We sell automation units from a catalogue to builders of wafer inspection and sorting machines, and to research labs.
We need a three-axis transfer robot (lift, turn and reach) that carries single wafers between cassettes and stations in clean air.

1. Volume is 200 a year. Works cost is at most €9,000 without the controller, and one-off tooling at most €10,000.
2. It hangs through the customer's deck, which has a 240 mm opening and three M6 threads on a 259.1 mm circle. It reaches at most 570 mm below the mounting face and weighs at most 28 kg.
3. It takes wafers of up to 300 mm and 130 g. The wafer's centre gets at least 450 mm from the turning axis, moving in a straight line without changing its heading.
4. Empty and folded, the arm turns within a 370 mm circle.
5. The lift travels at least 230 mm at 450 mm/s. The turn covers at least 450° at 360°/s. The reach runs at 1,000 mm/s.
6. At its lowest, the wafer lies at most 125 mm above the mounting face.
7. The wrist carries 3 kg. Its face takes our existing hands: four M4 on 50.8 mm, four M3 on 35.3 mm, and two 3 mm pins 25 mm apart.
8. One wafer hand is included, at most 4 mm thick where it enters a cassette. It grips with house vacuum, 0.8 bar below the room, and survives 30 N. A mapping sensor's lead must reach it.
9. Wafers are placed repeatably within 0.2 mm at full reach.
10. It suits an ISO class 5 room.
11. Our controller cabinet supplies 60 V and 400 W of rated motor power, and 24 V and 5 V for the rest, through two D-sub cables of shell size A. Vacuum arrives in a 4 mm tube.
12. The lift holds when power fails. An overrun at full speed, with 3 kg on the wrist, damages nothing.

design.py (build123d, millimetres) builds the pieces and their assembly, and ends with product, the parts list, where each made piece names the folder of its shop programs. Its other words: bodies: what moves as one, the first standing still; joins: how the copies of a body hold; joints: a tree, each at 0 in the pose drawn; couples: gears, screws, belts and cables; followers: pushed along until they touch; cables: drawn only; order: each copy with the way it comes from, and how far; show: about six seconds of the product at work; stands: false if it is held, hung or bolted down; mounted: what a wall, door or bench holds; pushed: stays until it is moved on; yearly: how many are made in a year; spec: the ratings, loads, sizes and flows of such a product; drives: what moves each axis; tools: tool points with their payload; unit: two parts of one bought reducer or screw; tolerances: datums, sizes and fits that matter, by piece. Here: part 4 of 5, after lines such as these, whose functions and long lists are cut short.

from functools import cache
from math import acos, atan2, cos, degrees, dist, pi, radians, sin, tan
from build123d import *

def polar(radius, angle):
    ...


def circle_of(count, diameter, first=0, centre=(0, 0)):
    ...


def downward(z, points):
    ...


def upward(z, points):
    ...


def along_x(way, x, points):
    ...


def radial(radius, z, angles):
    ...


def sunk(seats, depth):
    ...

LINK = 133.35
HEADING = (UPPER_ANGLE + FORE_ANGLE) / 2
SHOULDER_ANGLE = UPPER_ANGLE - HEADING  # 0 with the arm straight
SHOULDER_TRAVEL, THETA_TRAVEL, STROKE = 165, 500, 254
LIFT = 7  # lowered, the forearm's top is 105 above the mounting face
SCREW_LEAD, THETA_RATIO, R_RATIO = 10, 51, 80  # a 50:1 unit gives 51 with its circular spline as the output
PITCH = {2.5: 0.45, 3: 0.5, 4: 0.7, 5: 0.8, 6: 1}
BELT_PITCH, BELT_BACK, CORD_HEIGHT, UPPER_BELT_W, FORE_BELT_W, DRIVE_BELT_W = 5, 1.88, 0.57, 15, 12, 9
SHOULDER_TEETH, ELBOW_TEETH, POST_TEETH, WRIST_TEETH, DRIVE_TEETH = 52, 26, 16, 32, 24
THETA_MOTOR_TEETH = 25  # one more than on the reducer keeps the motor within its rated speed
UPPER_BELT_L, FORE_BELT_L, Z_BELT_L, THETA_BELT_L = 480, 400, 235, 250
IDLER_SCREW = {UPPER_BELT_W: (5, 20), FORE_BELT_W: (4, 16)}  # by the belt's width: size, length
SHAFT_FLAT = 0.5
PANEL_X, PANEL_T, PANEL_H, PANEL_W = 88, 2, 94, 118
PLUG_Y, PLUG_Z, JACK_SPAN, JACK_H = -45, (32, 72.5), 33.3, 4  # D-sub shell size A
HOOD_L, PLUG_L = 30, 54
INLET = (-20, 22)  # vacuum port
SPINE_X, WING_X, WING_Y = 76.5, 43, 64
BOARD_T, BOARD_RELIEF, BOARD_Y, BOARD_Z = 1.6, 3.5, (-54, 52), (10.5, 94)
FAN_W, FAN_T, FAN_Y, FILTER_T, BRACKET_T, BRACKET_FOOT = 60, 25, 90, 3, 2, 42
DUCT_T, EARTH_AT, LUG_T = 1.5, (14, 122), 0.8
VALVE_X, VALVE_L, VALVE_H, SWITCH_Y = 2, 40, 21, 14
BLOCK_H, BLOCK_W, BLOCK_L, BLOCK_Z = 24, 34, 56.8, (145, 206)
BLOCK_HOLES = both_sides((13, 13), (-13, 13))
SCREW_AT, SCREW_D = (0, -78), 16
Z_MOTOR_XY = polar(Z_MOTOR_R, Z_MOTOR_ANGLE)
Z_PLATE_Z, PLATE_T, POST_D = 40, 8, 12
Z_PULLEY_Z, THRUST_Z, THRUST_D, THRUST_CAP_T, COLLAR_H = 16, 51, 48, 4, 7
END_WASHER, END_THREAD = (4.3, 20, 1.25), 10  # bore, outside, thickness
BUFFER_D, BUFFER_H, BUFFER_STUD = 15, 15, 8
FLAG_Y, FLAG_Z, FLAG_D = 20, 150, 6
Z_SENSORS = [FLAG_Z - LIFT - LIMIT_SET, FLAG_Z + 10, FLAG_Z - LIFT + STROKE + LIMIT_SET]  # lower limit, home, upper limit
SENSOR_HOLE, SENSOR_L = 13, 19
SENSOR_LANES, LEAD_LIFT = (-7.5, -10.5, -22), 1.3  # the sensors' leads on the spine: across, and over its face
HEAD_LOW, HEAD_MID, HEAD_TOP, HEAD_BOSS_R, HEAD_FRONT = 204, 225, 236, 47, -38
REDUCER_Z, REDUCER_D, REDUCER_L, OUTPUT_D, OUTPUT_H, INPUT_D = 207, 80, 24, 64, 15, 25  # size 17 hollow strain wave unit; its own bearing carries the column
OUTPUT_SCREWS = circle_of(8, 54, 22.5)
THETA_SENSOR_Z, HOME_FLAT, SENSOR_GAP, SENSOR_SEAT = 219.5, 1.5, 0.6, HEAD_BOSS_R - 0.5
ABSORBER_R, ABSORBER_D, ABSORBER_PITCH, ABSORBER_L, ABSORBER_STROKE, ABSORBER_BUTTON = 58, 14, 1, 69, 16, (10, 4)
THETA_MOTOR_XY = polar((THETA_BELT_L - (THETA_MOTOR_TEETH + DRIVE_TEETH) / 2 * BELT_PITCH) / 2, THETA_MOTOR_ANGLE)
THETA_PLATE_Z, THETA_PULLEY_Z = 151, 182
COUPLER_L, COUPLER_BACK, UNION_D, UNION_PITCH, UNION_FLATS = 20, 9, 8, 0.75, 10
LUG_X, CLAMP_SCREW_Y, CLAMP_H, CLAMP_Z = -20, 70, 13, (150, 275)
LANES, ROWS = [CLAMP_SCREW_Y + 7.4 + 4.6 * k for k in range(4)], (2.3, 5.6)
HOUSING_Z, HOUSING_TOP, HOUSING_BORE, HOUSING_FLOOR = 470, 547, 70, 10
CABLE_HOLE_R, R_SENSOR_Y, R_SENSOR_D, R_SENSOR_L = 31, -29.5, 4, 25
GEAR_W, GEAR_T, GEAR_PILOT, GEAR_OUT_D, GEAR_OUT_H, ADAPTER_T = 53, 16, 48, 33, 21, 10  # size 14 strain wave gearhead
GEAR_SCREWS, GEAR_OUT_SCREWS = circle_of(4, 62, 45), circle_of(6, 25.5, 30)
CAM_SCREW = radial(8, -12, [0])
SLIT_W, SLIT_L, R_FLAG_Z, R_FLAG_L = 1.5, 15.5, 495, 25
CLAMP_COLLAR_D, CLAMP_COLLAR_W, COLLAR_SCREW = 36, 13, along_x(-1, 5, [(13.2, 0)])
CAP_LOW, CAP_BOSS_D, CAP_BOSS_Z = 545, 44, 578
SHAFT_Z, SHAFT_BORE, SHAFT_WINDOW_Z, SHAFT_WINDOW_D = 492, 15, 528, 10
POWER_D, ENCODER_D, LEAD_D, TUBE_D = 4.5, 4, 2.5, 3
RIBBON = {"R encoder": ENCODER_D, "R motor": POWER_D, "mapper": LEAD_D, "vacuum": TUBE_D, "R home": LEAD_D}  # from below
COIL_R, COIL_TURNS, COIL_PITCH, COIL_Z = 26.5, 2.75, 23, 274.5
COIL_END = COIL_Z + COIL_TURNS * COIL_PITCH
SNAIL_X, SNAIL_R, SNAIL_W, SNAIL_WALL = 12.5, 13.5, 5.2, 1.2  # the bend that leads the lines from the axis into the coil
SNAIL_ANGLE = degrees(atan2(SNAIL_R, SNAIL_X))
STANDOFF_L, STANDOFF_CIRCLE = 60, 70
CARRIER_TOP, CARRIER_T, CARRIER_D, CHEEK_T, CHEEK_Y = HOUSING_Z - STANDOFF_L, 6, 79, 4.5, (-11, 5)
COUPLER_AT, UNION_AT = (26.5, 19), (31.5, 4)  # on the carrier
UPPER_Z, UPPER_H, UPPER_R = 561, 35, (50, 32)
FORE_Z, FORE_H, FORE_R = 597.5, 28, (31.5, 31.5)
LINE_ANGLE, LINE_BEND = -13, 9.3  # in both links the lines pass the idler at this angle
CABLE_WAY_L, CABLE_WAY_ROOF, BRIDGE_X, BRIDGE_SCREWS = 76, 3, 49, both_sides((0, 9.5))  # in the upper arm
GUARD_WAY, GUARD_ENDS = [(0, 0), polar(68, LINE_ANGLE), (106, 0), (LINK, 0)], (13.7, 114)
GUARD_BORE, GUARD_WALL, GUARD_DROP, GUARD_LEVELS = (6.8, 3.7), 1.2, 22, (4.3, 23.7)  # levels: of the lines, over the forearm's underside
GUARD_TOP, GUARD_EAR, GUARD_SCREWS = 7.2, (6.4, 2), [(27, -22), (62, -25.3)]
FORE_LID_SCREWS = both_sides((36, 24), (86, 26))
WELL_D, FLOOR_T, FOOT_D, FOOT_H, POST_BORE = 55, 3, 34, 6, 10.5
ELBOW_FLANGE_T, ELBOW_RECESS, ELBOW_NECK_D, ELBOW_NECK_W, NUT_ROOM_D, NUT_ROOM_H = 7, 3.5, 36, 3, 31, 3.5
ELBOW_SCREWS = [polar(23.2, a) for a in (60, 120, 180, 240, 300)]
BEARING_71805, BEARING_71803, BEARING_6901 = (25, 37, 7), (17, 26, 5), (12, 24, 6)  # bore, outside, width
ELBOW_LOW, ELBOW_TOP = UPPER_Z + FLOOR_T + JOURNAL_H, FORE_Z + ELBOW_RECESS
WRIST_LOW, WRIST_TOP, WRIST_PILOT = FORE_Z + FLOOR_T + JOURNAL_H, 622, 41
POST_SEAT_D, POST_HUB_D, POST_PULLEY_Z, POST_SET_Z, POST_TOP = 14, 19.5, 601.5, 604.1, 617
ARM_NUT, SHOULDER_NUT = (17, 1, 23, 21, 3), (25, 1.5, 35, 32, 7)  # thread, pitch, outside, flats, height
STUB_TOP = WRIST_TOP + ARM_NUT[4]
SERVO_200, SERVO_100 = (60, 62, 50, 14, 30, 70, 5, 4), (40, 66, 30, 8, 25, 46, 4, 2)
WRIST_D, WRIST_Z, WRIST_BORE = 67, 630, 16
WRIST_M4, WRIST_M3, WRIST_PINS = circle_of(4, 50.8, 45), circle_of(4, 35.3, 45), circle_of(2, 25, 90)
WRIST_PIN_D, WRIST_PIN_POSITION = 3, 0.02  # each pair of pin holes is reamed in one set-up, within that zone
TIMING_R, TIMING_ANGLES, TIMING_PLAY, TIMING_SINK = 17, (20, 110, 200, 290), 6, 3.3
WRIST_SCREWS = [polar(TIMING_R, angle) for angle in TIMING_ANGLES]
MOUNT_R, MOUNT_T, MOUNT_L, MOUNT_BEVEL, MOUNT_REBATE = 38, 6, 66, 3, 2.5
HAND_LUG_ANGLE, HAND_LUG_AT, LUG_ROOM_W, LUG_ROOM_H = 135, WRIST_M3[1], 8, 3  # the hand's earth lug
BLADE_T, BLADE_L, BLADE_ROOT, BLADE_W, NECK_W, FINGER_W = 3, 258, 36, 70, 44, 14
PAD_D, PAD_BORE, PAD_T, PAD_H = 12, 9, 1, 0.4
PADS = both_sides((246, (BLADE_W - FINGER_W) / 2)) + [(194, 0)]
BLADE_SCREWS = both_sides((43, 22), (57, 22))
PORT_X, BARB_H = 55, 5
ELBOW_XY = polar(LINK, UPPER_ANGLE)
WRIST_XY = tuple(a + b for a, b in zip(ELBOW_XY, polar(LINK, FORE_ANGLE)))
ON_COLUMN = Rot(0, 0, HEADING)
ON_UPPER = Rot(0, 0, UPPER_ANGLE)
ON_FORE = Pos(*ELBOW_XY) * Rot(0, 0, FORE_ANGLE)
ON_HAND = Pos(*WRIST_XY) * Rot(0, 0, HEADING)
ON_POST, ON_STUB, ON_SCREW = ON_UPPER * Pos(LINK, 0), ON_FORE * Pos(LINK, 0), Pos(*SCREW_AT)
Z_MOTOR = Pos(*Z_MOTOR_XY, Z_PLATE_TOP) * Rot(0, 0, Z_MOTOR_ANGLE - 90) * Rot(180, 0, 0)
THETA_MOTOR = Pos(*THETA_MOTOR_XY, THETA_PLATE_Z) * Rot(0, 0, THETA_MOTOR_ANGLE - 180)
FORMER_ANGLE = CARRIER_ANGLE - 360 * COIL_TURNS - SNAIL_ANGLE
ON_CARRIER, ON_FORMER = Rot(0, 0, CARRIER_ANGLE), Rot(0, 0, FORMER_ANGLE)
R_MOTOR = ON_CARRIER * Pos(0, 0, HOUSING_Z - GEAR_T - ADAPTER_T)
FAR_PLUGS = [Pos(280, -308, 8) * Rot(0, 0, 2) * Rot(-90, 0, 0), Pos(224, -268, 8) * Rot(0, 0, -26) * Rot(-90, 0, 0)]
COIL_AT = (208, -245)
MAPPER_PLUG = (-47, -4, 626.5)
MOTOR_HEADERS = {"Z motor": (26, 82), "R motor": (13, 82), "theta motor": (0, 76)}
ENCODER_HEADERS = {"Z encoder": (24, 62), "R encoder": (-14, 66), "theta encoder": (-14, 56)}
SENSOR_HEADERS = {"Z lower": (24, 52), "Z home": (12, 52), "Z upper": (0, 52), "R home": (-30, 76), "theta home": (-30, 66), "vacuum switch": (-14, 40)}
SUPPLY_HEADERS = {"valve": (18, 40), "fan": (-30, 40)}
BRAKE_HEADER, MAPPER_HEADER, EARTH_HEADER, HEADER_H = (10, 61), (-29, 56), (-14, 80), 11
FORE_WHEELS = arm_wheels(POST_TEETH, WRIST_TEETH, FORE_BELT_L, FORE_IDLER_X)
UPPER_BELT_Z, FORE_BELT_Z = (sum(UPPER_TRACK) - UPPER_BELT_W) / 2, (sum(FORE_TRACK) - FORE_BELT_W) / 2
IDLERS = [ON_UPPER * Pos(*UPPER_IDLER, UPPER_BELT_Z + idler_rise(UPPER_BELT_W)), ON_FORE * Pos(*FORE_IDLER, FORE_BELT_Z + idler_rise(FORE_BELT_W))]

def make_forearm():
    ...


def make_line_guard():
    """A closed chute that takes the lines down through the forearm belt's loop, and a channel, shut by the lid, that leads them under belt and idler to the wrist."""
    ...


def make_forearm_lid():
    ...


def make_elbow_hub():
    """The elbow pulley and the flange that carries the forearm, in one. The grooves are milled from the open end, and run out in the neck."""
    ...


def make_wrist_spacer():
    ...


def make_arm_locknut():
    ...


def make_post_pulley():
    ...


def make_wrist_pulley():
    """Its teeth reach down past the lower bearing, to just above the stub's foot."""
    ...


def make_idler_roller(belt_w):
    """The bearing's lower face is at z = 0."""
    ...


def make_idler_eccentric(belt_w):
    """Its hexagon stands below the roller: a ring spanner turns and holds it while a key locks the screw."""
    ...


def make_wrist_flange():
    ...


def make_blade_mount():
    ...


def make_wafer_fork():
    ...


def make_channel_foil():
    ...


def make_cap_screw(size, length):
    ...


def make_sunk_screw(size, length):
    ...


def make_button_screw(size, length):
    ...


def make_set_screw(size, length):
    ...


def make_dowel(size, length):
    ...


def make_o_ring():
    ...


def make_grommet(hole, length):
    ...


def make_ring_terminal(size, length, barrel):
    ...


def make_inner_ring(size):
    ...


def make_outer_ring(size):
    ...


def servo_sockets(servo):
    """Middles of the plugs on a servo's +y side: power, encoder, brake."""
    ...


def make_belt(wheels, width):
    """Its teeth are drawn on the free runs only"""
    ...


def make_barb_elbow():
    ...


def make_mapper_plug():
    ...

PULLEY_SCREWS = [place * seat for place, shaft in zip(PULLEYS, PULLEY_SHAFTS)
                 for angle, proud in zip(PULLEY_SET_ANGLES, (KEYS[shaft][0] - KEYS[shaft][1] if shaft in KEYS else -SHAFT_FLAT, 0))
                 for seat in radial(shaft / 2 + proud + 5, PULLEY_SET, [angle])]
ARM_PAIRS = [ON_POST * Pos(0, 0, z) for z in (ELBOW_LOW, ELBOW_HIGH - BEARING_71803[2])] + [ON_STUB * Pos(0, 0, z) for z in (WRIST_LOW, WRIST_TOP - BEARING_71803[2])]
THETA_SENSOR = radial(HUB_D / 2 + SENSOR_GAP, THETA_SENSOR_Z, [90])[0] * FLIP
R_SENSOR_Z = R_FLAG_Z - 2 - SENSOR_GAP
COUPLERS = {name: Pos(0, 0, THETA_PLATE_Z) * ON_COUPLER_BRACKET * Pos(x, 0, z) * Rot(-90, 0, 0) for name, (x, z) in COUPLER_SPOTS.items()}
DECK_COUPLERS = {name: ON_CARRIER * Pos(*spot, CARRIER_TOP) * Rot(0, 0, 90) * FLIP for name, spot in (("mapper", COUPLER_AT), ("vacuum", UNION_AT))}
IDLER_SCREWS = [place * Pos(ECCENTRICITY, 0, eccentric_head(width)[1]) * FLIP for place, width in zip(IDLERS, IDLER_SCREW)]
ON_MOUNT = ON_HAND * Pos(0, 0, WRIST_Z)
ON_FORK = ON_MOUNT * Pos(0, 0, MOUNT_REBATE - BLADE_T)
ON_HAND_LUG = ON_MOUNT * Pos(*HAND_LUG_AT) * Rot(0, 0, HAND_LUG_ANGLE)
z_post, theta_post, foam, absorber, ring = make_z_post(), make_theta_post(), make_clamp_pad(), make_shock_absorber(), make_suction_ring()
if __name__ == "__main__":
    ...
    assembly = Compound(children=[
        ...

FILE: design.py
        ARM_PAIRS[2] * Pos(0, 0, BEARING_71803[2]) * make_wrist_spacer(),  # Wrist spacer-1
        *[place * Pos(0, 0, BEARING_71803[2]) * make_arm_locknut() for place in ARM_PAIRS[1::2]],  # Arm locknut
        ON_FORE * Pos(0, 0, ELBOW_LOW) * make_elbow_hub(),  # Elbow hub-1
        *[ON_FORE * seat * make_cap_screw(3, 14) for seat in upward(ELBOW_TOP - ELBOW_FLANGE_T, ELBOW_SCREWS)],  # Elbow screw
        ON_POST * Pos(0, 0, POST_PULLEY_Z) * make_post_pulley(),  # Post pulley-1
        ON_POST * radial(POST_SEAT_D / 2 - SHAFT_FLAT + 3, POST_SET_Z, [0])[0] * make_set_screw(3, 3),  # Post set screw-1
        IDLERS[0] * make_idler_roller(UPPER_BELT_W),  # Upper idler roller-1
        IDLERS[1] * make_idler_roller(FORE_BELT_W),  # Idler roller-1
        IDLERS[0] * make_idler_eccentric(UPPER_BELT_W),  # Upper idler eccentric-1
        IDLERS[1] * make_idler_eccentric(FORE_BELT_W),  # Idler eccentric-1
        *[place * make_inner_ring(BEARING_6901) for place in IDLERS],  # Idler bearing inner
        *[place * make_outer_ring(BEARING_6901) for place in IDLERS],  # Idler bearing outer
        IDLER_SCREWS[0] * make_cap_screw(*IDLER_SCREW[UPPER_BELT_W]),  # Upper idler screw-1
        IDLER_SCREWS[1] * make_cap_screw(*IDLER_SCREW[FORE_BELT_W]),  # Idler screw-1
        ON_FORE * Pos(0, 0, FORE_Z) * make_forearm(),  # Forearm-1
        ON_FORE * Pos(0, 0, FORE_Z) * make_forearm_lid(),  # Forearm lid-1
        *[ON_FORE * seat * make_sunk_screw(2.5, 8) for seat in upward(FORE_Z, FORE_LID_SCREWS)],  # Forearm lid screw
        ON_FORE * Pos(0, 0, FORE_BELT_Z) * make_belt(FORE_WHEELS, FORE_BELT_W),  # Forearm belt-1
        ON_FORE * Pos(0, 0, FORE_Z) * make_line_guard(),  # Line guard-1
        *[ON_FORE * seat * make_button_screw(2.5, 6) for seat in upward(FORE_Z + GUARD_TOP - GUARD_EAR[1], GUARD_SCREWS)],  # Guard screw

        ON_HAND * Pos(0, 0, WRIST_LOW) * make_wrist_pulley(),  # Wrist pulley-1
        ON_HAND * Pos(0, 0, WRIST_TOP) * make_wrist_flange(),  # Wrist flange-1
        *[ON_MOUNT * seat * make_cap_screw(3, 10) for seat in downward(-TIMING_SINK, WRIST_SCREWS)],  # Wrist screw
        *[ON_MOUNT * seat * make_dowel(WRIST_PIN_D, 6) for seat in downward(-2.5, WRIST_PINS)],  # Wrist dowel
        ON_HAND_LUG * make_ring_terminal(3, 8, 2.2),  # Hand earth lug-1
        ON_HAND_LUG * Pos(0, 0, LUG_T) * make_button_screw(3, 8),  # Hand earth screw-1
        ON_MOUNT * make_blade_mount(),  # Blade mount-1
        ON_MOUNT * Pos(0, 0, MOUNT_T) * make_grommet(WRIST_BORE, MOUNT_T - LUG_ROOM_H),  # Wrist grommet-1
        *[ON_MOUNT * seat * make_sunk_screw(4, 10) for seat in downward(MOUNT_T, WRIST_M4)],  # Mount screw
        ON_FORK * make_wafer_fork(),  # Wafer fork-1
        ON_FORK * make_channel_foil(),  # Channel foil-1
        *[ON_FORK * seat * ring for seat in downward(BLADE_T + PAD_H - PAD_T, PADS)],  # Suction ring
        *[ON_FORK * seat * make_sunk_screw(3, 6) for seat in upward(0, BLADE_SCREWS)],  # Fork screw
        ON_MOUNT * Pos(PORT_X, 0, MOUNT_REBATE + 0.4) * make_o_ring(),  # O-ring-1
        ON_MOUNT * Pos(PORT_X, 0, MOUNT_T) * make_barb_elbow(),  # Barb elbow-1
        ON_HAND * Pos(*MAPPER_PLUG) * make_mapper_plug(),  # Mapper plug-1
    ])


# ---------------------------------------------------------------- Harness

UP, DOWN, RIGHT, LEFT, BACK, FRONT = (0, 0, 1), (0, 0, -1), (1, 0, 0), (-1, 0, 0), (0, 1, 0), (0, -1, 0)
FRAMES = {"frame": Pos(), "carriage": Pos(), "column": ON_COLUMN, "upper arm": ON_UPPER, "forearm": ON_FORE, "hand": ON_HAND}
HEADERS = MOTOR_HEADERS | ENCODER_HEADERS | SENSOR_HEADERS | SUPPLY_HEADERS | {"Z brake": BRAKE_HEADER, "mapper": MAPPER_HEADER, "earth": EARTH_HEADER}
GUIDE_LANES = {"R encoder": (0.3, 2.4), "R motor": (-1, -1.9), "mapper": (-3, 3.2), "vacuum": (-4.3, 0.4), "R home": (-4.4, -2.8)}


def at(place, *point):
    return tuple((place * Pos(*point)).position)


def facing(seat):
    return tuple(Plane(seat).z_dir)


def run(body, radius, *corners):
    """A line's way on one body: straights between the corners, bent at that radius."""
    points = [Vector(at(FRAMES[body], *corner)) for corner in corners]
    ways = [(b - a).normalized() for a, b in zip(points, points[1:])]
    marks = [(points[0], ways[0])]
    for point, before, after in zip(points[1:], ways, ways[1:]):
        setback = radius * tan(radians(before.get_angle(after)) / 2)
        marks += [(point - before * setback, before), (point + after * setback, after)]
    return [[body, list(point), list(way)] for point, way in marks + [(points[-1], ways[-1])]]


def from_board(name, x):
    """From a connector on the board straight out to x."""
    across, height = HEADERS[name]
    return (SPINE_X - BOARD_T - HEADER_H, -across, height), (x, -across, height)


def servo_plug(motor, servo, socket, side):
    x, y, z = servo_sockets(servo)[socket]
    return at(motor, x, y, z + 8 * side)


def to_z_motor(name, d, socket, level):
    x, y, z = servo_plug(Z_MOTOR, SERVO_200, socket, 1)
    return run("frame", 3.1 * d, *from_board(name, 48), (x + 28, y, level), (x, y, level), (x, y, z))


def to_z_sensor(name, z, y):
    start, out = from_board(name, 54)
    face = SPINE_X - LEAD_LIFT
    return run("frame", 8, start, out, (54, out[1] + 6.5, 68), (54, out[1] + 6.5, 96), (face, y, 96), (face, y, z), (face, FLAG_Y - SENSOR_L, z))


def to_earth_point():
    (y, z), face = EARTH_AT, SPINE_X - 2
    return run("frame", 8, *from_board("earth", 55), (55, y, 98), (face, y, 98), (face, y, z - 12))


def to_carriage(name, d, row, slot, *onward):
    """Up the spine, through the rolling loop, down through the carriage's clamp to the first onward corner's height, and on."""
    y, lift = LANES[slot], ROWS[row]
    start, out = from_board(name, WING_X - lift)
    return (run("frame", 3.1 * d, start, out, (out[0], y, out[2]), (out[0], y, CLAMP_Z[1] + 10))
            + run("carriage", 3.1 * d, (LUG_X + lift, y, THETA_PLATE_Z + PLATE_T + 6), (LUG_X + lift, y, onward[0][2]), *onward))


def to_theta_motor(name, d, slot, socket):
    x, y, z = servo_plug(THETA_MOTOR, SERVO_100, socket, -1)
    drop = (-47 - 5 * socket, 86)
    return to_carriage(name, d, 0, slot, (*drop, 128), (*drop, 48), (x, y, 48), (x, y, z))


def to_coupler(name, row, slot, header=None):
    """On from the carriage's clamp to the back of a coupler under the carriage."""
    end = COUPLER_L - COUPLER_BACK
    return to_carriage(header or name, RIBBON[name], row, slot, at(COUPLERS[name], 0, 0, end + 5), at(COUPLERS[name], 0, 0, end))


def through_coil(name, *onward):
    """From its plug under the carriage up the guide tube, out through the snail, round the coil and through its clamp, to the onward corners on the carrier.
    The first of these has its height over the line's own in the clamp."""
    d, lane, plug = RIBBON[name], GUIDE_LANES[name], COUPLERS[name]
    level = COIL_Z + sum(list(RIBBON.values())[:list(RIBBON).index(name)]) + d / 2
    marks = run("carriage", 3 * d, at(plug, 0, 0, -COUPLER_BACK), at(plug, 0, 0, -COUPLER_BACK - 5), at(ON_FORMER, *lane, plug.position.Z),
                at(ON_FORMER, *lane, level), at(ON_FORMER, SNAIL_X, 0, level))
    marks.append(["carriage", at(ON_FORMER, SNAIL_X + SNAIL_R, SNAIL_R, level), at(ON_FORMER, *BACK)])
    steps, swell = round(8 * COIL_TURNS), dist((0, 0), (SNAIL_X, SNAIL_R)) + SNAIL_R - COIL_R
    for k in range(steps + 1):
        angle, radius = FORMER_ANGLE + SNAIL_ANGLE + 45 * k, COIL_R + swell * max(1 - k / 4, 0)
        way = Vector(*polar(2 * pi * radius, angle + 90), COIL_PITCH * (0 < k < steps)).normalized()
        marks.append(["carriage" if 2 * k < steps else "column", [*polar(radius, angle), level + COIL_PITCH * k / 8], list(way)])
    end, (x, y, rise) = level + COIL_END - COIL_Z, onward[0]
    return marks + run("column", 3 * d, *[at(ON_COLUMN.inverse() * ON_CARRIER, *corner) for corner in [(COIL_R, 4, end), (x, y, end + rise), *onward[1:]]])


def coil_lines():
    """Beyond the clamp: to the R motor's two plugs, to coupler and union, and round the motor to the R sensor."""
    power, encoder = (servo_plug(ON_CARRIER.inverse() * R_MOTOR, SERVO_100, socket, -1) for socket in (0, 1))
    mouth, sensor = CARRIER_TOP + COUPLER_BACK - COUPLER_L, polar(-R_SENSOR_Y, 225)
    onward = {"R encoder": [(25, 11, 1), (*encoder[:2], encoder[2] - 13), encoder],
              "R motor": [(25, 19, 2), (11, 35, 351), (-4, 35, 355), (*power[:2], power[2] - 16), power],
              "mapper": [(26.5, 21, 3), (*COUPLER_AT, mouth - 10), (*COUPLER_AT, mouth)],
              "vacuum": [(27, 16.5, 2), (30, 14, 374), (*UNION_AT, mouth - 6), (*UNION_AT, mouth)],
              "R home": [(26.5, 12, 1), (27.3, 8, 375), (27.3, -14, 381), (14, -27, 385), (*sensor, 390), (*sensor, R_SENSOR_Z - R_SENSOR_L)]}
    return {name: through_coil(name, *corners) for name, corners in onward.items()}


def through_arm(name, side):
    """From its coupler in the column, in at the shoulder shaft's window, over the bridge in the upper arm and through the guard in the forearm, to the wrist."""
    high, low = UPPER_Z + UPPER_H - CABLE_WAY_ROOF - 1.8, UPPER_Z + FLOOR_T + 2.4
    floor, top = (FORE_Z + level for level in GUARD_LEVELS)
    x, y, z = at(ON_COLUMN.inverse() * DECK_COUPLERS[name], 0, 0, -COUPLER_BACK)
    slant = Rot(0, 0, LINE_ANGLE) * Pos(0, side)
    return (run("column", LINE_BEND, (x, y, z), (x, y, z + 5), (side, CABLE_HOLE_R + 1, z + 24), (side, CABLE_HOLE_R, HOUSING_Z - 5), (side, CABLE_HOLE_R, HOUSING_Z + 22))
            + run("upper arm", LINE_BEND, (-14, side, SHAFT_WINDOW_Z), (1, side, SHAFT_WINDOW_Z), (1, side, high), at(slant, BRIDGE_X + 11, 0, high), at(slant, CABLE_WAY_L + 4, 0, low),
                  (110, side, low), (LINK + 2, side, low), (LINK + 2, side, low + 11))
            + run("forearm", LINE_BEND, at(slant, -1.8, 0, top - 11), at(slant, -1.8, 0, top), at(slant, GUARD_DROP, 0, top), at(slant, GUARD_DROP, 0, floor),
                  *[(u, v + side, floor) for u, v in GUARD_WAY[1:3]], (GUARD_ENDS[1], side, floor), (LINK + 2, side, floor + 1.5), (LINK + 2, side, floor + 12.5)))


def vacuum_feed():
    y, lift, height = LANES[3], ROWS[1], INLET[1]
    onward = to_coupler("vacuum", 1, 3, "vacuum switch")
    feed = run("frame", 9.3, (VALVE_X + VALVE_L + 4, SWITCH_Y, height), (57, SWITCH_Y, height), (57, 45, height), (WING_X - lift, 60, height), (WING_X - lift, y, height),
               (WING_X - lift, y, CLAMP_Z[1] + 10))
    return feed + [mark for mark in onward if mark[0] != "frame"]


def vacuum_tail(side):
    deck = WRIST_Z + MOUNT_T
    return run("hand", 9.3, (0, side, WRIST_Z - 4), (0, side, deck + 3), (-30, 3, deck + 13), (-53, 6, deck + 9), (-53, 28, deck + 2), (8, 24, deck + 2), (28, 6, deck + 10),
               (38, 0, deck + BARB_H), (PORT_X - 10, 0, deck + BARB_H))


def screen_tail():
    """The mapper lead's screen, from the wrist to the hand's earth lug."""
    level = WRIST_Z + 1.3
    return run("hand", 4, (0, -1.6, level), (*polar(5, HAND_LUG_ANGLE), level), (*polar(dist(HAND_LUG_AT, (0, 0)) - 8, HAND_LUG_ANGLE), level))


def wrist_tie():
    x, low, high = -36, WRIST_Z + MOUNT_T + 9.3, WRIST_Z + MOUNT_T + 15.7
    return run("hand", 3.1, (x, 0, high), (x, 6.5, high), (x, 6.5, low), (x, -5, low), (x, -5, high), (x, -0.5, high))


def mapper_tail(side, rise):
    x, y, z = MAPPER_PLUG
    deck = WRIST_Z + MOUNT_T
    return run("hand", 7.8, (0, side, WRIST_Z - 4), (0, side, deck + 3), (-22, side - 1, deck + rise - 3), (x + 4, side - 1, deck + rise), (x, y, z + 10))

def table_cable(plug, turns, level):
    """From a plug on the robot down to the table, round the coil, to its far plug."""
    x, z = PANEL_X + PANEL_T + JACK_H + PLUG_L, PLUG_Z[plug]
    coil = []
    for k in range(18 * turns - 3 - plug):
        shrink, (u, v) = 0.27 * k + 10 * plug, polar(1, 20 - 20 * k)
        over_plugs = 15 * max(u, 0) ** 2
        coil.append((COIL_AT[0] + shrink / 2 + (58 - shrink) * u, COIL_AT[1] + (67 - shrink / 2) * v, level + 0.27 * k + over_plugs))
    return run("frame", 18.5, (x, PLUG_Y, z), (x + 22, PLUG_Y, z), (214 + 6 * plug, -100, 8 + 14 * plug), (238 + 7 * plug, -163, level), *coil,
               at(FAR_PLUGS[plug], 0, 0, PLUG_L + 32), at(FAR_PLUGS[plug], 0, 0, PLUG_L))


def cable(d, finish, through):
    return {"d": d, "finish": finish, "through": through}


# ---------------------------------------------------------------- Product

ALUMINIUM, STRONG, SHEET, STAINLESS = "aluminium 6061-T6", "aluminium 7075-T6", "aluminium 5052-H32", "stainless steel 303"
SATIN, BLACK, PUTTY = "aluminium", "black anodised", "#a9ab94 plastic"
Z_SERVO = "brushless servo motor 60 mm, 60 V 200 W 0.64 Nm 3000 rpm, with 24 V brake and batteryless multi-turn 17-bit absolute encoder"
SERVO = "brushless servo motor 40 mm, 60 V 100 W 0.32 Nm 3000 rpm, with batteryless multi-turn 17-bit absolute encoder"
THETA_GEAR, R_GEAR = "strain wave reducer size 17, 50:1, hollow shaft unit with crossed roller output bearing", "strain wave reducer size 14, 80:1, gearhead"
BALL_SCREW, GUIDE = "ball screw 16 x 10 with flange nut, ends machined", "linear guide size 15, preloaded, rail 400"
SHOULDER_BEARING = "angular contact ball bearing 71805 AC, 25 x 37 x 7, of a matched pair, medium preload"
ARM_BEARING = "angular contact ball bearing 71803 AC, 17 x 26 x 5, of a matched pair, medium preload"
ARM_BELT = "low-dust EPDM with glass cord and nylon-faced teeth"


def made(material, finish, *names):
    return {name: {"folder": name.lower().replace(" ", "_"), "material": material, "finish": finish} for name in names}


def standard(designation, *names, finish="stainless steel"):
    return {name: {"bought": designation, "finish": finish} for name in names}


def unit(designation, grams, finish="steel", material="steel", threads=()):
    return {"bought": designation, "grams": grams, "finish": finish, "material": material, "threads": list(threads)}


def toothed_belt(length, width, grams, build="polyurethane with steel cord"):
    return unit(f"toothed belt {length}-5GT-{width}, {build}", grams, "black rubber", "rubber")


def threads(seats, size, length, male=False, pitch=None):
    return [{"male": male, "d": size, "pitch": pitch or PITCH[size], "from": at(seat, 0, 0, 0), "to": at(seat, 0, 0, -length)} for seat in seats]


def axial_thread(top, size, length, male, pitch=None):
    return threads([Pos(0, 0, top)], size, length, male, pitch)


def wrist_pin_tolerances(z):
    """The same for wrist flange and blade mount, so that any hand goes on any wrist."""
    return {"general": "ISO 2768-mK", "features": [{"at": [*pin, z], "d": WRIST_PIN_D, "size": "H7", "position": WRIST_PIN_POSITION} for pin in WRIST_PINS]}


def each(name, last, first=1):
    return [f"{name}-{k}" for k in range(first, last + 1)]


def one(*names):
    return [f"{name}-1" for name in names]


def bearing(name, k=1):
    return [f"{name} inner-{k}", f"{name} outer-{k}"]


def hinge(name, on, moves, centre=(0, 0), travel=None):
    return {"name": name, "type": "hinge", "on": on, "moves": moves, "at": [*centre[:2], 0], "axis": UP} | ({"range": travel} if travel else {})


def put(copies, way, travel=40):
    return {"put": [copies] if isinstance(copies, str) else copies, "from": way, "travel": travel}


def group(name, first, *steps):
    return {"group": name, "steps": [{"put": [first] if isinstance(first, str) else first}, *steps]}


def looped(belt):
    return {"put": [belt], "in_place": "wound"}


def outward(angle):
    return (*polar(1, angle), 0)


def reached(copy, way, travel, aside):
    """What is brought in from the side, then along its axis."""
    return {"put": [copy], "path": [[travel * v for v in way], [150 * v for v in aside]]}


def column_screw(k, angle):
    """The one that faces the spine comes round the column."""
    if angle:
        return put(f"Column screw-{k}", outward(HEADING + angle), 80)
    return {"put": [f"Column screw-{k}"], "path": [[13 * v for v in outward(HEADING)], [0, 43, 0], [-200, 0, 0]]}


def pulley_screws(pulley):
    return [put(f"Pulley set screw-{k + 1}", facing(PULLEY_SCREWS[k])) for k in (2 * pulley, 2 * pulley + 1)]


def servo(k):
    return [f"Servo {part}-{k}" for part in ("stator", "rotor", "encoder")]


def idler(k, name):
    return [group(f"idler {k}", f"{name} roller-1", put(bearing("Idler bearing", k), DOWN), put(f"{name} eccentric-1", DOWN)),
            put(f"@idler {k}", DOWN), put(f"{name} screw-1", DOWN)]


REACH_RANGE = [-SHOULDER_TRAVEL - SHOULDER_ANGLE, -SHOULDER_ANGLE]
FOLDED, EXTENDED = -10, REACH_RANGE[1] - 15
CONNECTORS = (each("Motor connector", 3) + each("Encoder connector", 3) + each("Sensor connector", 6) + each("Supply connector", 2)
              + one("Mapper connector", "Brake connector", "Earth connector"))
CARRIAGE_COUPLERS = one("Motor coupler", "Encoder coupler", "Sensor coupler") + ["Mapper coupler-2"]
COIL_LINES = coil_lines()

pieces = {
    **made(ALUMINIUM, SATIN, "Base plate", "Head plate", "Top flange", "Z motor plate", "Z post", "Thrust housing", "Thrust cap", "Z motor pulley", "Screw pulley",
           "Theta motor pulley", "Reducer pulley", "Cable clamp", "Buffer block", "Carriage plate", "Carriage head", "Theta motor plate", "Theta post",
           "Column", "Column cap", "Gear housing", "Motor adapter", "Shoulder pulley", "Upper arm", "Upper arm lid", "Forearm", "Forearm lid", "Idler roller",
           "Upper idler roller", "Guide tube", "Hatch lid"),
    **made("aluminium 6063-T6", SATIN, "Spine"),
    **made(STRONG, SATIN, "Pulley flange", "Theta hub", "Coupling", "Post pulley", "Wrist pulley"),
    **made(STRONG, BLACK, "Elbow hub", "Wrist flange", "Blade mount"),
    **made(STRONG, "#1e201e paint", "Wafer fork"),  # the paint is a static-dissipative PTFE coat, left off the rings' seats
    **made("rubber FKM", "black rubber", "Suction ring"),  # a static-dissipative grade, bonded with conductive adhesive
    **made(SHEET, SATIN, "Cover", "Connector plate", "Fan bracket", "Cable guide", "Coupler bracket", "Coil clamp"),
    **made(STAINLESS, "stainless steel", "Thrust collar", "Shoulder shaft", "Shoulder spacer", "Shoulder locknut", "Elbow post", "Wrist stub", "Elbow spacer", "Wrist spacer",
           "Arm locknut", "Idler eccentric", "Upper idler eccentric"),
    **made("stainless steel 304", "stainless steel", "Stop ring", "Channel foil"),
    **made("PTFE", "black plastic", "Column seal"),
    **made("acetal (POM)", "black plastic", "Line bridge", "Elbow liner", "Wrist liner"),
    **made("PA12", "white plastic", "Fan duct", "Line guard", "Coil former", "Coil carrier"),
    **made("FR4", "green", "Distribution board"),
    **standard("ISO4762 M3x10", "Wrist screw"),
    **standard("ISO4762 M3x14", "Elbow screw"),
    **standard("ISO4762 M3x30", "Theta reducer screw", "Theta hub screw", "Valve screw", finish="zinc steel"),  # class 12.9
    **standard("ISO4762 M4x8", "Earth screw"),
    **standard("ISO4762 M4x8", "Shaft screw", finish="zinc steel"),  # class 12.9
    **standard("ISO4762 M4x10", "Bracket screw", "Block screw"),
    **standard("ISO4762 M4x12", "Carrier screw"),
    **standard("ISO4762 M4x14", "R motor screw", "Coupling screw"),
    **standard("ISO4762 M4x16", "Rail screw", "Column cap screw", "Idler screw"),
    **standard("ISO4762 M4x20", "Cable clamp screw", "Theta motor screw"),
    **standard("ISO4762 M4x25", "Shoulder pulley screw"),
    **standard("ISO4762 M4x30", "Thrust housing screw"),
    **standard("ISO4762 M4x35", "R reducer screw"),
    **standard("ISO4762 M5x16", "Collar screw", finish="blackened steel"),  # class 12.9
    **standard("ISO4762 M5x20", "Upper idler screw", finish="zinc steel"),  # class 12.9
    **standard("ISO4762 M5x22", "Z motor screw"),
    **standard("ISO4762 M5x25", "Buffer block screw"),
    **standard("ISO4762 M5x20", "Flange screw", "Ball nut screw", "Ear screw"),
    **standard("ISO4762 M5x45", "Z post screw"),
    **standard("ISO4762 M5x80", "Theta post screw"),
    **standard("ISO4762 M6x16", "Base screw"),
    **standard("ISO4762 M6x20", "Head plate screw"),
    **standard("ISO10642 M2.5x8", "Upper lid screw", "Forearm lid screw"),
    **standard("ISO10642 M3x6", "Fork screw", finish="blackened steel"),
    **standard("ISO10642 M3x8", "Foot screw", "Hatch screw"),
    **standard("ISO10642 M4x10", "Mount screw", finish="blackened steel"),
    **standard("ISO10642 M4x12", "Column screw"),
    **standard("ISO10642 M4x20", "Shelf screw"),
    **standard("ISO7380 M2.5x6", "Bridge screw", "Guard screw"),
    **standard("ISO7380 M3x6", "Lead clip screw"),
    **standard("ISO7380 M3x8", "Panel screw", "Board screw", "Cable guide screw", "Hand earth screw", "Coupler bracket screw", "Coil clamp screw"),
    **standard("ISO7380 M3x12", "Sensor screw"),
    **standard("ISO7380 M4x10", "End screw"),
    **standard("ISO7380 M4x35", "Fan screw"),
    **standard("ISO4026 M3x3", "Post set screw", "Generator set screw"),
    **standard("ISO4026 M3x6", "Sensor set screw"),
    **standard("ISO4026 M3x8", "Guide set screw"),
    **standard("ISO4026 M4x5", "Pulley set screw"),
    **standard("ISO4026 M4x25", "R flag pin"),
    **standard("ISO4032 M4", "Fan nut"),
    **standard("ISO10511 M4", "Theta motor nut"),
    **standard("ISO7040 M5", "Z motor nut"),
    **standard("ISO4035 M5x0.5", "Sensor nut"),
    **standard("ISO4035 M12x1", "Thrust nut"),
    **standard("ISO2338 3x6", "Wrist dowel"),
    **standard("ISO2338 5x16", "Frame dowel"),
    **standard("DIN6799 8", "E-clip"),
    **standard("INSERT M3x6", "Insert", finish="brass"),
    **standard("BEARING 6000", "Floating bearing inner", "Floating bearing outer"),
    **standard("BEARING 6901", "Idler bearing inner", "Idler bearing outer"),
    "O-ring": {"bought": "ORING 6x1", "material": "rubber FKM"},
    "Grommet": unit("push-in rubber grommet for hole 10, bore 7", 0.4, "black rubber", "rubber EPDM"),
    "Wrist grommet": unit("push-in rubber grommet for hole 16, bore 13", 1, "black rubber", "rubber EPDM"),
    "Drag pin": unit("hardened dowel pin ISO 8734, 6 x 16", 3.5),
    "Shoulder stop pin": unit("hardened dowel pin ISO 8734, 5 x 12", 1.8),
    "Z flag pin": unit("hardened dowel pin ISO 8734, 6 x 20", 4.4),
    "Clamp pad": unit("self-adhesive closed-cell foam tape, 8 wide", 0.1, "black rubber", "foam"),
    "Lead clip": unit("one-hole cable clip for a lead of 2.5, screw M3", 0.1, "white plastic", "PA6"),
    "Earth lug": unit("toothed ring terminal M4", 0.8, "nickel", "copper"),
    "Hand earth lug": unit("toothed ring terminal M3", 0.4, "nickel", "copper"),
    "Cover screw": unit("countersunk screw DIN 965 M4 x 8, cross recess", 0.9, "stainless steel", "stainless steel 304", axial_thread(-2.2, 4, 5.8, True)),
    "Pivot screw": unit("shoulder screw 4 x 8, M3", 2, "stainless steel", "stainless steel 304", axial_thread(0, 3, 7, True)),
    "Standoff": unit("hexagon standoff M4 x 60, male and female", 19, "zinc steel", threads=axial_thread(0, 4, 6, True) + axial_thread(STANDOFF_L, 4, 9, False)),
    "Z motor key": unit("parallel key DIN 6885 A 5 x 5 x 16", 3),
    "Ball screw key": unit("parallel key DIN 6885 A 3 x 3 x 16", 1),
    "End washer": unit("large washer 4.3 x 20 x 1.25", 3, "stainless steel", "stainless steel 304"),
    "Clamp collar": unit("one-piece clamp collar 18 x 36 x 13", 65, "blackened steel", threads=threads(sunk(COLLAR_SCREW, 5 + SLIT_W / 2), 5, 11)),
    "Shoulder bearing inner": unit(SHOULDER_BEARING, 8),
    "Shoulder bearing outer": unit(SHOULDER_BEARING, 13),
    "Arm bearing inner": unit(ARM_BEARING, 3),
    "Arm bearing outer": unit(ARM_BEARING, 5),
    "Thrust bearing inner": unit("angular contact ball bearing 7001, 12 x 28 x 8", 7),
    "Thrust bearing outer": unit("angular contact ball bearing 7001, 12 x 28 x 8", 14),
    "Guide rail": unit(GUIDE, 500),
    "Guide block": unit(GUIDE, 150, threads=threads(along_x(1, -BLOCK_H, BLOCK_HOLES), 4, 6)),
    "Ball screw": unit(BALL_SCREW, 660, threads=axial_thread(THRUST_Z - Z_PULLEY_Z - 4, 12, 10, True, 1) + threads(upward(0, [(0, 0)]), 4, END_THREAD)),
    "Ball nut": unit(BALL_SCREW, 230),
    "Z motor stator": unit(Z_SERVO, 600, "black paint"),
    "Z motor rotor": unit(Z_SERVO, 220, threads=axial_thread(SERVO_200[4], 4, END_THREAD, False)),
    "Z brake": unit(Z_SERVO, 400, "dark grey paint"),
    "Z encoder": unit(Z_SERVO, 80, "red plastic", "PBT"),
    "Servo stator": unit(SERVO, 330, "black paint"),
    "Servo rotor": unit(SERVO, 100),
    "Servo encoder": unit(SERVO, 40, "red plastic", "PBT"),
    "Theta reducer housing": unit(THETA_GEAR, 420),
    "Theta reducer output": unit(THETA_GEAR, 420, threads=threads(downward(OUTPUT_H, OUTPUT_SCREWS), 3, 8)),
    "Theta wave generator": unit(THETA_GEAR, 160),
    "R reducer housing": unit(R_GEAR, 180),
    "R flexspline": unit(R_GEAR, 85, threads=threads(downward(GEAR_OUT_H, GEAR_OUT_SCREWS), 4, 7)),
    "R wave generator": unit(R_GEAR, 30, threads=threads(CAM_SCREW, 3, 4.5)),
    "Z belt": toothed_belt(Z_BELT_L, DRIVE_BELT_W, 8),
    "Theta belt": toothed_belt(THETA_BELT_L, DRIVE_BELT_W, 9),
    "Upper arm belt": toothed_belt(UPPER_BELT_L, UPPER_BELT_W, 29, ARM_BELT),
    "Forearm belt": toothed_belt(FORE_BELT_L, FORE_BELT_W, 19, ARM_BELT),
    "Buffer": unit("steel-faced polyurethane buffer 15 x 15 with stud M4, 6 J in 7 mm", 8, "black rubber", "rubber", axial_thread(0, 4, BUFFER_STUD, True)),
    "Shock absorber": unit("self-compensating hydraulic shock absorber M14 x 1, clean-room seals, steel button, 20 J in 16 mm, 60 to 300 kg", 65, "nickel",
                           threads=axial_thread(ABSORBER_BUTTON[1] + ABSORBER_STROKE + ABSORBER_L, ABSORBER_D, ABSORBER_L, True, ABSORBER_PITCH)),
    "Absorber nut": unit("lock nut M14 x 1, 17 across flats", 4, "nickel", threads=axial_thread(5, ABSORBER_D, 5, False, ABSORBER_PITCH)),
    "Z sensor": unit("inductive proximity sensor 8 x 8 x 23, range 2.5, 24 V PNP", 8, "black plastic", "PBT"),
    "Home sensor": unit("inductive proximity sensor M5 x 20, range 1 on all metals, 24 V PNP", 3, threads=axial_thread(0, 5, 20, True, 0.5)),
    "R home sensor": unit("inductive proximity sensor, smooth barrel 4 x 25, range 1 on all metals, 24 V PNP", 3),
    # Through the filter and the vent the fan moves about 6 l/s; the column, going down at full speed, displaces 3.3
    "Fan": unit("fan 60 x 60 x 25, 24 V 5 W, 20 l/s free, 200 Pa shut", 90, "black plastic", "PBT"),
    "Fan filter": unit("fan filter cassette 60 x 60, open frame with mat", 8, "white plastic", "PP"),
    "Vacuum valve": unit("3/2 solenoid valve for vacuum, 24 V 1 W, push-in ports", 45, "light grey plastic", "PBT"),
    "Vacuum sensor": unit("in-line vacuum sensor 0 to -100 kPa, 24 V PNP, ports for tubes 4 and 3", 30, "blue plastic", "PBT"),
    "Push-in fitting": unit("push-in fitting M5 for tube 4", 3, "nickel", "brass", axial_thread(0, 5, 3.5, True)),
    "Barb elbow": unit("barbed elbow fitting M5 for tube 3 x 2", 3, "brass", "brass", axial_thread(0, 5, 2.6, True)),
    "Mapper plug": unit("3-pole plug, 2.5 pitch", 0.5, "#d8d8c4 plastic", "PA6"),
    "Motor coupler": unit("snap-in panel socket and latched plug, 4 poles, 3 pitch, 8.5 A", 2.5, "black plastic", "PA6"),
    "Encoder coupler": unit("snap-in panel socket and latched plug, 4 poles and screen, 2 pitch", 1.2, "white plastic", "PA6"),
    "Mapper coupler": unit("snap-in panel socket and latched plug, 3 poles and screen, 2 pitch", 1, "white plastic", "PA6"),
    "Sensor coupler": unit("snap-in panel socket and latched plug, 3 poles, 2 pitch", 0.8, "white plastic", "PA6"),
    "Tube union": unit("push-in bulkhead union M8 x 0.75 for tube 3", 5, "nickel", "brass",
                       axial_thread(COUPLER_L - COUPLER_BACK, UNION_D, COUPLER_L - COUPLER_BACK, True, UNION_PITCH)),
    "Union nut": unit("bulkhead nut M8 x 0.75, 10 across flats", 1, "nickel", "brass", axial_thread(3, UNION_D, 3, False, UNION_PITCH)),
    "Power socket": unit("D-sub 15 inlet socket with pin contacts, high profile, machined, 7.5 A", 12, threads=threads(downward(PANEL_X - SPINE_X, circle_of(2, JACK_SPAN)), 3, 6)),
    "Signal socket": unit("D-sub HD26 socket, high profile", 12, threads=threads(downward(PANEL_X - SPINE_X, circle_of(2, JACK_SPAN)), 3, 6)),
    "Jack post": unit("D-sub jack post M3", 1, "nickel", "brass", axial_thread(0, 3, 6, True) + axial_thread(JACK_H, 3, 3.5, False)),
    "Plug thumbscrew": unit("D-sub thumbscrew M3", 4, PUTTY, threads=axial_thread(0, 3, 3, True)),
    "Cable plug": unit("moulded D-sub cable plug, shell size A", 30, PUTTY, "PVC"),
    "Controller plug": unit("moulded D-sub cable plug with thumbscrews, shell size A", 38, PUTTY, "PVC"),
    "Motor connector": unit("JST VH 4-pole header and plug, 10 A", 2.5, "white plastic", "PA6"),
    "Earth connector": unit("JST VH 2-pole header and plug, 10 A", 1.3, "white plastic", "PA6"),
    "Brake connector": unit("Molex Micro-Fit 2-pole header and latched plug, 5 A", 1, "black plastic", "PA6"),  # the only one of its kind, so the brake fits no other header
    "Encoder connector": unit("JST PH 5-pole header and plug, 2 A", 0.7, "white plastic", "PA6"),
    "Mapper connector": unit("JST PH 4-pole header and plug, 2 A", 0.6, "white plastic", "PA6"),
    "Sensor connector": unit("JST PH 3-pole header and plug, 2 A", 0.5, "white plastic", "PA6"),
    "Supply connector": unit("JST PH 2-pole header and plug, 2 A", 0.4, "white plastic", "PA6"),
}
pieces["Shoulder shaft"]["threads"] = axial_thread(CAP_LOW - SHAFT_Z + 1, SHOULDER_NUT[0], SHOULDER_NUT[4] + 2, True, SHOULDER_NUT[1])
pieces["Elbow post"]["threads"] = axial_thread(POST_PULLEY_Z - UPPER_Z - FLOOR_T, ARM_NUT[0], ARM_NUT[4] + 2, True, ARM_NUT[1])
pieces["Wrist stub"]["threads"] = axial_thread(STUB_TOP - FORE_Z - FLOOR_T, ARM_NUT[0], ARM_NUT[4] + 1, True, ARM_NUT[1])
pieces["Shoulder locknut"]["threads"] = axial_thread(SHOULDER_NUT[4], SHOULDER_NUT[0], SHOULDER_NUT[4], False, SHOULDER_NUT[1])
pieces["Arm locknut"]["threads"] = axial_thread(ARM_NUT[4], ARM_NUT[0], ARM_NUT[4], False, ARM_NUT[1])

product = {
    "name": "Three-axis wafer handling robot",
    "yearly": 200,
    "pieces": pieces,
    "bodies": {
        "frame": ["Base plate-1"],
        "carriage": one("Carriage plate", "Carriage head", "Z flag pin", "Ball nut", "Theta reducer housing", "Theta motor plate", "Guide tube", "Cable guide",
                        "Servo stator", "Servo encoder", "Theta belt", "Home sensor", "Sensor nut", "Guide set screw", "Coil former", "Pivot screw", "Coupler bracket")
        + each("Guide block", 4) + each("Block screw", 16) + each("Shelf screw", 2) + each("Ear screw", 2) + each("Ball nut screw", 4) + each("Theta reducer screw", 6)
        + each("Theta post", 3) + each("Theta post screw", 3) + each("Theta motor screw", 2) + each("Theta motor nut", 2) + each("Cable guide screw", 2)
        + each("Shock absorber", 2) + each("Absorber nut", 2) + each("Coupler bracket screw", 2) + CARRIAGE_COUPLERS
        + ["Cable clamp-3", "Clamp pad-3", "Cable clamp screw-3", "Insert-3", "Tube union-2", "Union nut-2"],
        "column": one("Column", "Theta hub", "Theta reducer output", "Drag pin", "Column cap", "Gear housing", "R reducer housing", "Motor adapter", "Shoulder pulley",
                      "R home sensor", "Sensor set screw", "Mapper coupler", "Tube union", "Union nut", "Coil carrier", "Coil clamp")
        + each("Standoff", 2) + each("Carrier screw", 2) + each("Coil clamp screw", 2) + each("Insert", 2) + ["Clamp pad-4"]
        + each("Theta hub screw", 8) + each("Column screw", 8) + each("Column cap screw", 6) + each("R reducer screw", 4) + each("Shoulder pulley screw", 4)
        + each("Shoulder bearing outer", 2) + each("R motor screw", 2) + ["Servo stator-2", "Servo encoder-2"],
        "upper arm": one("Upper arm", "Upper arm lid", "Upper arm belt", "Shoulder shaft", "Shoulder spacer", "Shoulder locknut", "Shoulder stop pin", "Grommet", "Coupling",
                         "Clamp collar", "Collar screw", "R flag pin", "R flexspline", "Elbow post", "Elbow liner", "Elbow spacer", "Arm locknut", "Post pulley", "Post set screw",
                         "Upper idler eccentric", "Idler bearing inner", "Upper idler screw", "Line bridge")
        + each("Bridge screw", 2) + each("Upper lid screw", 4) + each("Shaft screw", 4) + each("Coupling screw", 6) + each("Shoulder bearing inner", 2) + each("Foot screw", 4) + each("Arm bearing inner", 2),
        "forearm": one("Forearm", "Forearm lid", "Forearm belt", "Elbow hub", "Wrist stub", "Wrist liner", "Wrist spacer", "Idler eccentric", "Idler screw", "Line guard")
        + each("Forearm lid screw", 4) + each("Elbow screw", 5) + each("Foot screw", 8, 5) + each("Arm bearing outer", 2) + each("Arm bearing inner", 4, 3)
        + each("Guard screw", 2) + ["Arm locknut-2", "Idler bearing inner-2"],
        "hand": one("Wrist flange", "Wrist pulley", "Blade mount", "Wafer fork", "Channel foil", "O-ring", "Barb elbow", "Wrist grommet", "Mapper plug", "Hand earth lug",
                    "Hand earth screw")
        + each("Wrist screw", 4) + each("Wrist dowel", 2) + each("Mount screw", 4) + each("Fork screw", 4) + each("Suction ring", 3) + each("Arm bearing outer", 4, 3),
        "z screw": one("Ball screw", "Screw pulley", "Ball screw key", "Thrust collar", "Thrust nut", "Floating bearing inner", "E-clip") + each("Thrust bearing inner", 2)
        + each("Pulley set screw", 4, 3) + ["End washer-2", "End screw-2"],
        "z rotor": one("Z motor rotor", "Z motor pulley", "Z motor key", "End washer", "End screw") + each("Pulley set screw", 2) + each("Pulley flange", 2),
        "theta input": one("Theta wave generator", "Reducer pulley") + each("Pulley set screw", 8, 7),
        "theta rotor": one("Servo rotor", "Theta motor pulley") + each("Pulley flange", 4, 3) + each("Pulley set screw", 6, 5),
        "r rotor": ["Servo rotor-2", "R wave generator-1", "Generator set screw-1"],
        "stop ring": ["Stop ring-1"],
        "upper idler": ["Upper idler roller-1", "Idler bearing outer-1"],
        "forearm idler": ["Idler roller-1", "Idler bearing outer-2"],
    },
    # Set screws, plain nuts, bearing locknuts and all screws on moving bodies take thread locker, which is not listed
    # Frame and wrist dowels are m6 in reamed H7 holes, set with retaining compound at one end; both are drawn at nominal size
    # The pulley flanges are also staked, which is not drawn
    "joins": [
        *[[f"Clamp pad-{k}", f"Cable clamp-{k}", "glue"] for k in (1, 2, 3)],
        ["Post pulley-1", "Elbow post-1", "glue"],  # retaining compound carries the torque; the set screw clocks it
        *[[dowel, "Spine-1", "press"] for dowel in each("Frame dowel", 4)],
        *[[dowel, "Wrist flange-1", "press"] for dowel in each("Wrist dowel", 2)],
        *[[ring, "Z motor pulley-1", "press"] for ring in each("Pulley flange", 2)],
        *[[ring, "Theta motor pulley-1", "press"] for ring in each("Pulley flange", 4, 3)],
        ["Idler bearing outer-1", "Upper idler roller-1", "press"],
        ["Idler bearing outer-2", "Idler roller-1", "press"],
        *[[part, "Distribution board-1", "solder"] for part in CONNECTORS + one("Power socket", "Signal socket")],
        ["Frame dowel-5", "Head plate-1", "press"],
        ["Z flag pin-1", "Carriage plate-1", "glue"],
        ["Drag pin-1", "Theta hub-1", "press"],
        ["Coil former-1", "Guide tube-1", "glue"],
        ["Clamp pad-4", "Coil clamp-1", "glue"],
        *[[insert, holder, "press"] for insert, holder in zip(each("Insert", 3), one("Coil carrier", "Coil carrier", "Coil former"))],
        *[[coupler, "Coupler bracket-1", "snap"] for coupler in CARRIAGE_COUPLERS],
        ["Mapper coupler-1", "Coil carrier-1", "snap"],
        ["Grommet-1", "Shoulder shaft-1", "press"],
        ["Wrist grommet-1", "Blade mount-1", "press"],
        ["Elbow liner-1", "Elbow post-1", "press"],
        ["Wrist liner-1", "Wrist stub-1", "press"],
        ["Clamp collar-1", "Coupling-1", "clamp"],
        ["Coupling-1", "Shoulder shaft-1", "clamp"],
        ["Shoulder stop pin-1", "Upper arm-1", "glue"],
        ["Channel foil-1", "Wafer fork-1", "glue"],
        *[[ring, "Wafer fork-1", "glue"] for ring in each("Suction ring", 3)],
    ],
    "tolerances": {"Wrist flange": wrist_pin_tolerances(WRIST_Z - WRIST_TOP - 1), "Blade mount": wrist_pin_tolerances(MOUNT_T / 2)},
    "joints": [
        {"name": "z", "type": "slide", "on": "frame", "moves": "carriage", "at": [0, 0, HEAD_TOP], "axis": UP, "range": [-LIFT, STROKE - LIFT]},
        hinge("theta", "carriage", "column", travel=[-THETA_TRAVEL / 2, THETA_TRAVEL / 2]),
        hinge("shoulder", "column", "upper arm", travel=REACH_RANGE),
        hinge("elbow", "upper arm", "forearm", ELBOW_XY, sorted(-2 * angle for angle in REACH_RANGE)),
        hinge("wrist", "forearm", "hand", WRIST_XY, REACH_RANGE),
        hinge("z screw", "frame", "z screw", SCREW_AT),
        hinge("z rotor", "frame", "z rotor", Z_MOTOR_XY),
        hinge("theta input", "carriage", "theta input"),
        hinge("theta rotor", "carriage", "theta rotor", THETA_MOTOR_XY),
        hinge("r rotor", "column", "r rotor"),
        hinge("stop ring", "carriage", "stop ring"),
        hinge("upper idler", "upper arm", "upper idler", at(IDLERS[0], 0, 0)),
        hinge("forearm idler", "forearm", "forearm idler", at(IDLERS[1], 0, 0)),
    ],
    "couples": [
        {"follows": "z screw", "drive": "z", "ratio": -360 / SCREW_LEAD, "between": ["Ball screw-1", "Ball nut-1"], "unit": True},
        {"follows": "z rotor", "drive": "z screw", "between": ["Z motor pulley-1", "Screw pulley-1"], "belt": "Z belt-1"},
        {"follows": "theta input", "drive": "theta", "ratio": THETA_RATIO, "between": ["Theta wave generator-1", "Theta reducer output-1"], "unit": True},
        {"follows": "theta rotor", "drive": "theta input", "ratio": DRIVE_TEETH / THETA_MOTOR_TEETH, "between": ["Theta motor pulley-1", "Reducer pulley-1"], "belt": "Theta belt-1"},
        {"follows": "r rotor", "drive": "shoulder", "ratio": -R_RATIO, "between": ["R wave generator-1", "R flexspline-1"], "unit": True},
        # The driving pulley of each arm belt is fast to the link before, so these joints turn against their drivers
        {"follows": "elbow", "drive": "shoulder", "ratio": -SHOULDER_TEETH / ELBOW_TEETH, "between": ["Elbow hub-1", "Shoulder pulley-1"], "belt": "Upper arm belt-1"},
        {"follows": "wrist", "drive": "elbow", "ratio": -POST_TEETH / WRIST_TEETH, "between": ["Wrist pulley-1", "Post pulley-1"], "belt": "Forearm belt-1"},
        # The belts are open; the idlers turn the other way because they run on the belts' backs
        {"follows": "upper idler", "drive": "elbow", "between": ["Upper idler roller-1", "Elbow hub-1"], "belt": "Upper arm belt-1", "crossed": True},
        {"follows": "forearm idler", "drive": "wrist", "between": ["Idler roller-1", "Wrist pulley-1"], "belt": "Forearm belt-1", "crossed": True},
    ],
    "followers": [{"joint": "stop ring", "between": ["Stop ring-1", "Drag pin-1"], "pushed": True}],
    "drives": [
        # 0.64 Nm rated and 1.14 Nm at 7.5 A, through the screw at 85%; 13 kg at 1.1 m/s2 ask 142 N
        {"joint": "z", "by": ["Z motor stator-1", "Z motor rotor-1"], "rated": 340, "peak": 600, "speed": 450, "brake": True},
        # 0.32 Nm rated and 0.95 Nm peak, through the belt from 25 teeth to 24 and the reducer at 70%; at full reach and 1,500 deg/s2, 3 kg on the wrist ask 10.7 Nm, and on the fork 21
        {"joint": "theta", "by": ["Servo stator-1", "Servo rotor-1"], "rated": 11, "peak": 32, "speed": 360, "brake": False},
        # The gearhead's ratings; 215 degrees a second move the wrist 1000 mm a second, and 3 kg at 7.6 m/s2 ask a peak of 9 Nm
        {"joint": "shoulder", "by": ["Servo stator-2", "Servo rotor-2"], "rated": 7.8, "peak": 23, "speed": 215, "brake": False},
    ],
    "tools": [{"on": "Wrist flange-1", "at": at(ON_MOUNT, 0, 0, 0), "payload_kg": 3}],
    # Rails, all from the controller's cabinet, which holds the servo drivers and the two-channel stop that cuts them and drops the brake:
    #   60 V motor phases, 7.5 A peak, and the 24 V 0.3 A brake output: upper cable, power socket, with the earth;
    #     its thin-wall ETFE cores are 4 x AWG 20 (Z, earth), 6 x AWG 22 (theta, R) and 2 x AWG 26 (brake), and lose 3.4 W a metre at the rated currents
    #   24 V 0.5 A for sensors, valve and fan, and 5 V 0.4 A for the encoders: lower cable, signal socket
    # From the distribution board, each by its own connector and cable:
    #   Z motor (driver 1, 4.2 A), Z brake (brake output), Z encoder (serial input 1): straight across the base
    #   theta motor (driver 2, 2.3 A), theta encoder (serial input 2), theta home (input 4): rolling loop
    #   R motor (driver 3, 2.3 A), R encoder (serial input 3), R home (input 5): rolling loop, couplers under the carriage, guide tube, coil in the column
    #   mapping sensor's plug (input 7): the same way to a second coupler beside the R motor, then through shoulder, elbow and wrist beside the vacuum tube
    #   Z lower limit, home and upper limit (inputs 1 to 3): up the spine
    #   vacuum sensor (input 6), valve (output 1), fan (24 V): on the base
    #   earth: from the power socket to each motor, to both sockets' shells and the board's pours, and by a lead of its own to a screw on the spine
    #   screens: the outer cables' on the shells, each motor lead's on its earth pin, each encoder lead's and the mapper lead's on a pin of its own, and so through the couplers;
    #     the mapper lead's screen earths the wrist flange, and bare faces under the screws carry that on to the fork
    # The encoders count their turns without power, so no axis has to search for home; the home sensors only check the count
    # In the rolling loop each row of four lines is one trackless clean-room flat cable. The two lie unbonded on each other,
    # and roll between the spine and the cable guide; their lines are drawn singly
    # In the coil the five lines are bonded edge to edge and heat-set; potted in the former and clamped on the carrier, they pull on no plug
    # In the arm the two lines can turn in their liners and in the guard, so a joint's twist spreads over the links on both sides of it, and the three joints' turns cancel
    "cables": [
        cable(LEAD_D, "#9ac43c plastic", to_earth_point()),
        cable(1, "#9ac43c plastic", screen_tail()),
        cable(POWER_D, "orange rubber", to_z_motor("Z motor", POWER_D, 0, 52)),
        cable(ENCODER_D, "green rubber", to_z_motor("Z encoder", ENCODER_D, 1, 70)),
        cable(LEAD_D, "black rubber", to_z_motor("Z brake", LEAD_D, 2, 64)),
        *[cable(LEAD_D, "black rubber", to_z_sensor(name, z, y)) for name, z, y in zip(("Z lower", "Z home", "Z upper"), Z_SENSORS, SENSOR_LANES)],
        cable(LEAD_D, "black rubber", run("frame", 8, *from_board("valve", VALVE_X + 29))),
        cable(LEAD_D, "black rubber", run("frame", 8, *from_board("vacuum switch", VALVE_X + 29))),
        cable(LEAD_D, "black rubber", run("frame", 8, *from_board("fan", 28.5), (28.5, FAN_Y - FAN_T, 44))),
        cable(POWER_D, "orange rubber", to_theta_motor("theta motor", POWER_D, 2, 0)),
        cable(ENCODER_D, "green rubber", to_theta_motor("theta encoder", ENCODER_D, 3, 1)),
        cable(LEAD_D, "black rubber", to_carriage("theta home", LEAD_D, 1, 1, (0, 69, 138), (0, 69, THETA_SENSOR_Z), at(THETA_SENSOR, 0, 0, -20))),
        cable(POWER_D, "orange rubber", to_coupler("R motor", 0, 1)),
        cable(POWER_D, "orange rubber", COIL_LINES["R motor"]),
        cable(ENCODER_D, "green rubber", to_coupler("R encoder", 0, 0)),
        cable(ENCODER_D, "green rubber", COIL_LINES["R encoder"]),
        cable(LEAD_D, "black rubber", to_coupler("R home", 1, 0)),
        cable(LEAD_D, "black rubber", COIL_LINES["R home"]),
        cable(LEAD_D, "#3f8f6c rubber", to_coupler("mapper", 1, 2)),
        cable(LEAD_D, "#3f8f6c rubber", COIL_LINES["mapper"]),
        cable(LEAD_D, "#3f8f6c rubber", through_arm("mapper", -1.6) + mapper_tail(-1.6, 14)),
        cable(TUBE_D, "#3f9f78 plastic", vacuum_feed()),
        cable(TUBE_D, "#3f9f78 plastic", COIL_LINES["vacuum"]),
        cable(TUBE_D, "#3f9f78 plastic", through_arm("vacuum", 1.6) + vacuum_tail(1.6)),
        cable(1, "white plastic", wrist_tie()),
        cable(4, "white plastic", run("frame", 12, (SPINE_X - 8, *INLET), (VALVE_X + VALVE_L + 4, *INLET))),
        cable(4, "white plastic", run("frame", 13, (VALVE_X - 4, *INLET), (VALVE_X - 19, *INLET), (VALVE_X - 19, SWITCH_Y, INLET[1]), (VALVE_X - 4, SWITCH_Y, INLET[1]))),
        cable(4, "white plastic", run("frame", 20, (PANEL_X + 12, *INLET), (135, *INLET), (164, -62, 5), (150, -112, 3))),
        cable(6, "#e8b030 plastic", run("frame", 80, (150, -112, 3), (136, -148, 3), (111, -180, 3))),
        cable(6, PUTTY, table_cable(0, 3, 3)),
        cable(5.5, PUTTY, table_cable(1, 2, 9)),
        cable(2.5, "black plastic", run("frame", 8, (258, -196, 16), (258, -196, 1.5), (233, -210, 1.5), (233, -210, 28), (254, -200, 28), (264, -188, 31))),
    ],
    # The belts are endless: each is laid in slack before its loop is shut in
    # The upper belt is meshed with the arm straight and the stop pin its overtravel short of the slot's end
    # The lines are threaded as each joint is closed, and their plugs crimped on after; the order leaves that out
    # The ball nut's screws are tightened last, with the carriage run up to the head plate's bearing
    # The carriage plate's rib is pressed against its blocks while their screws are tightened
    # The coil is laid, clamped, plugged and turned through its range on the bench, before the column's tube slides over it
    # Column and arm go in and out as one module, with the carriage run up: four screws at the hub, and the guide tube's set screw and five couplers under the carriage
    # For a change of an arm belt the collar and the locknut free the shoulder shaft, and warmth frees the post pulley
    # For a change of the Z belt the carriage is set down on its buffer, the motor slid in, and the belt taken out through the hatch
    "order": [
        {"put": ["Spine-1"]},
        put(each("Frame dowel", 2), DOWN), put(each("Frame dowel", 4, 3), UP),
        put("Push-in fitting-1", RIGHT), put("Push-in fitting-2", LEFT), put("Connector plate-1", RIGHT), put(each("Panel screw", 4), RIGHT),
        group("board", "Distribution board-1", put(CONNECTORS, LEFT), put(one("Power socket", "Signal socket"), RIGHT)),
        put("@board", LEFT, 60), put(each("Board screw", 2), LEFT), put(each("Jack post", 4), RIGHT),

        put(each("Guide rail", 2), LEFT), put(each("Rail screw", 14), LEFT), put(each("Guide block", 4), UP, 420),
        put("Earth lug-1", LEFT), put("Earth screw-1", LEFT), put(each("Z sensor", 3), LEFT), put(each("Sensor screw", 3), LEFT),
        put(each("Lead clip", 4), LEFT), put(each("Lead clip screw", 4), LEFT),
        put("Buffer block-1", LEFT), put(each("Buffer block screw", 2), LEFT), put("Buffer-1", UP),
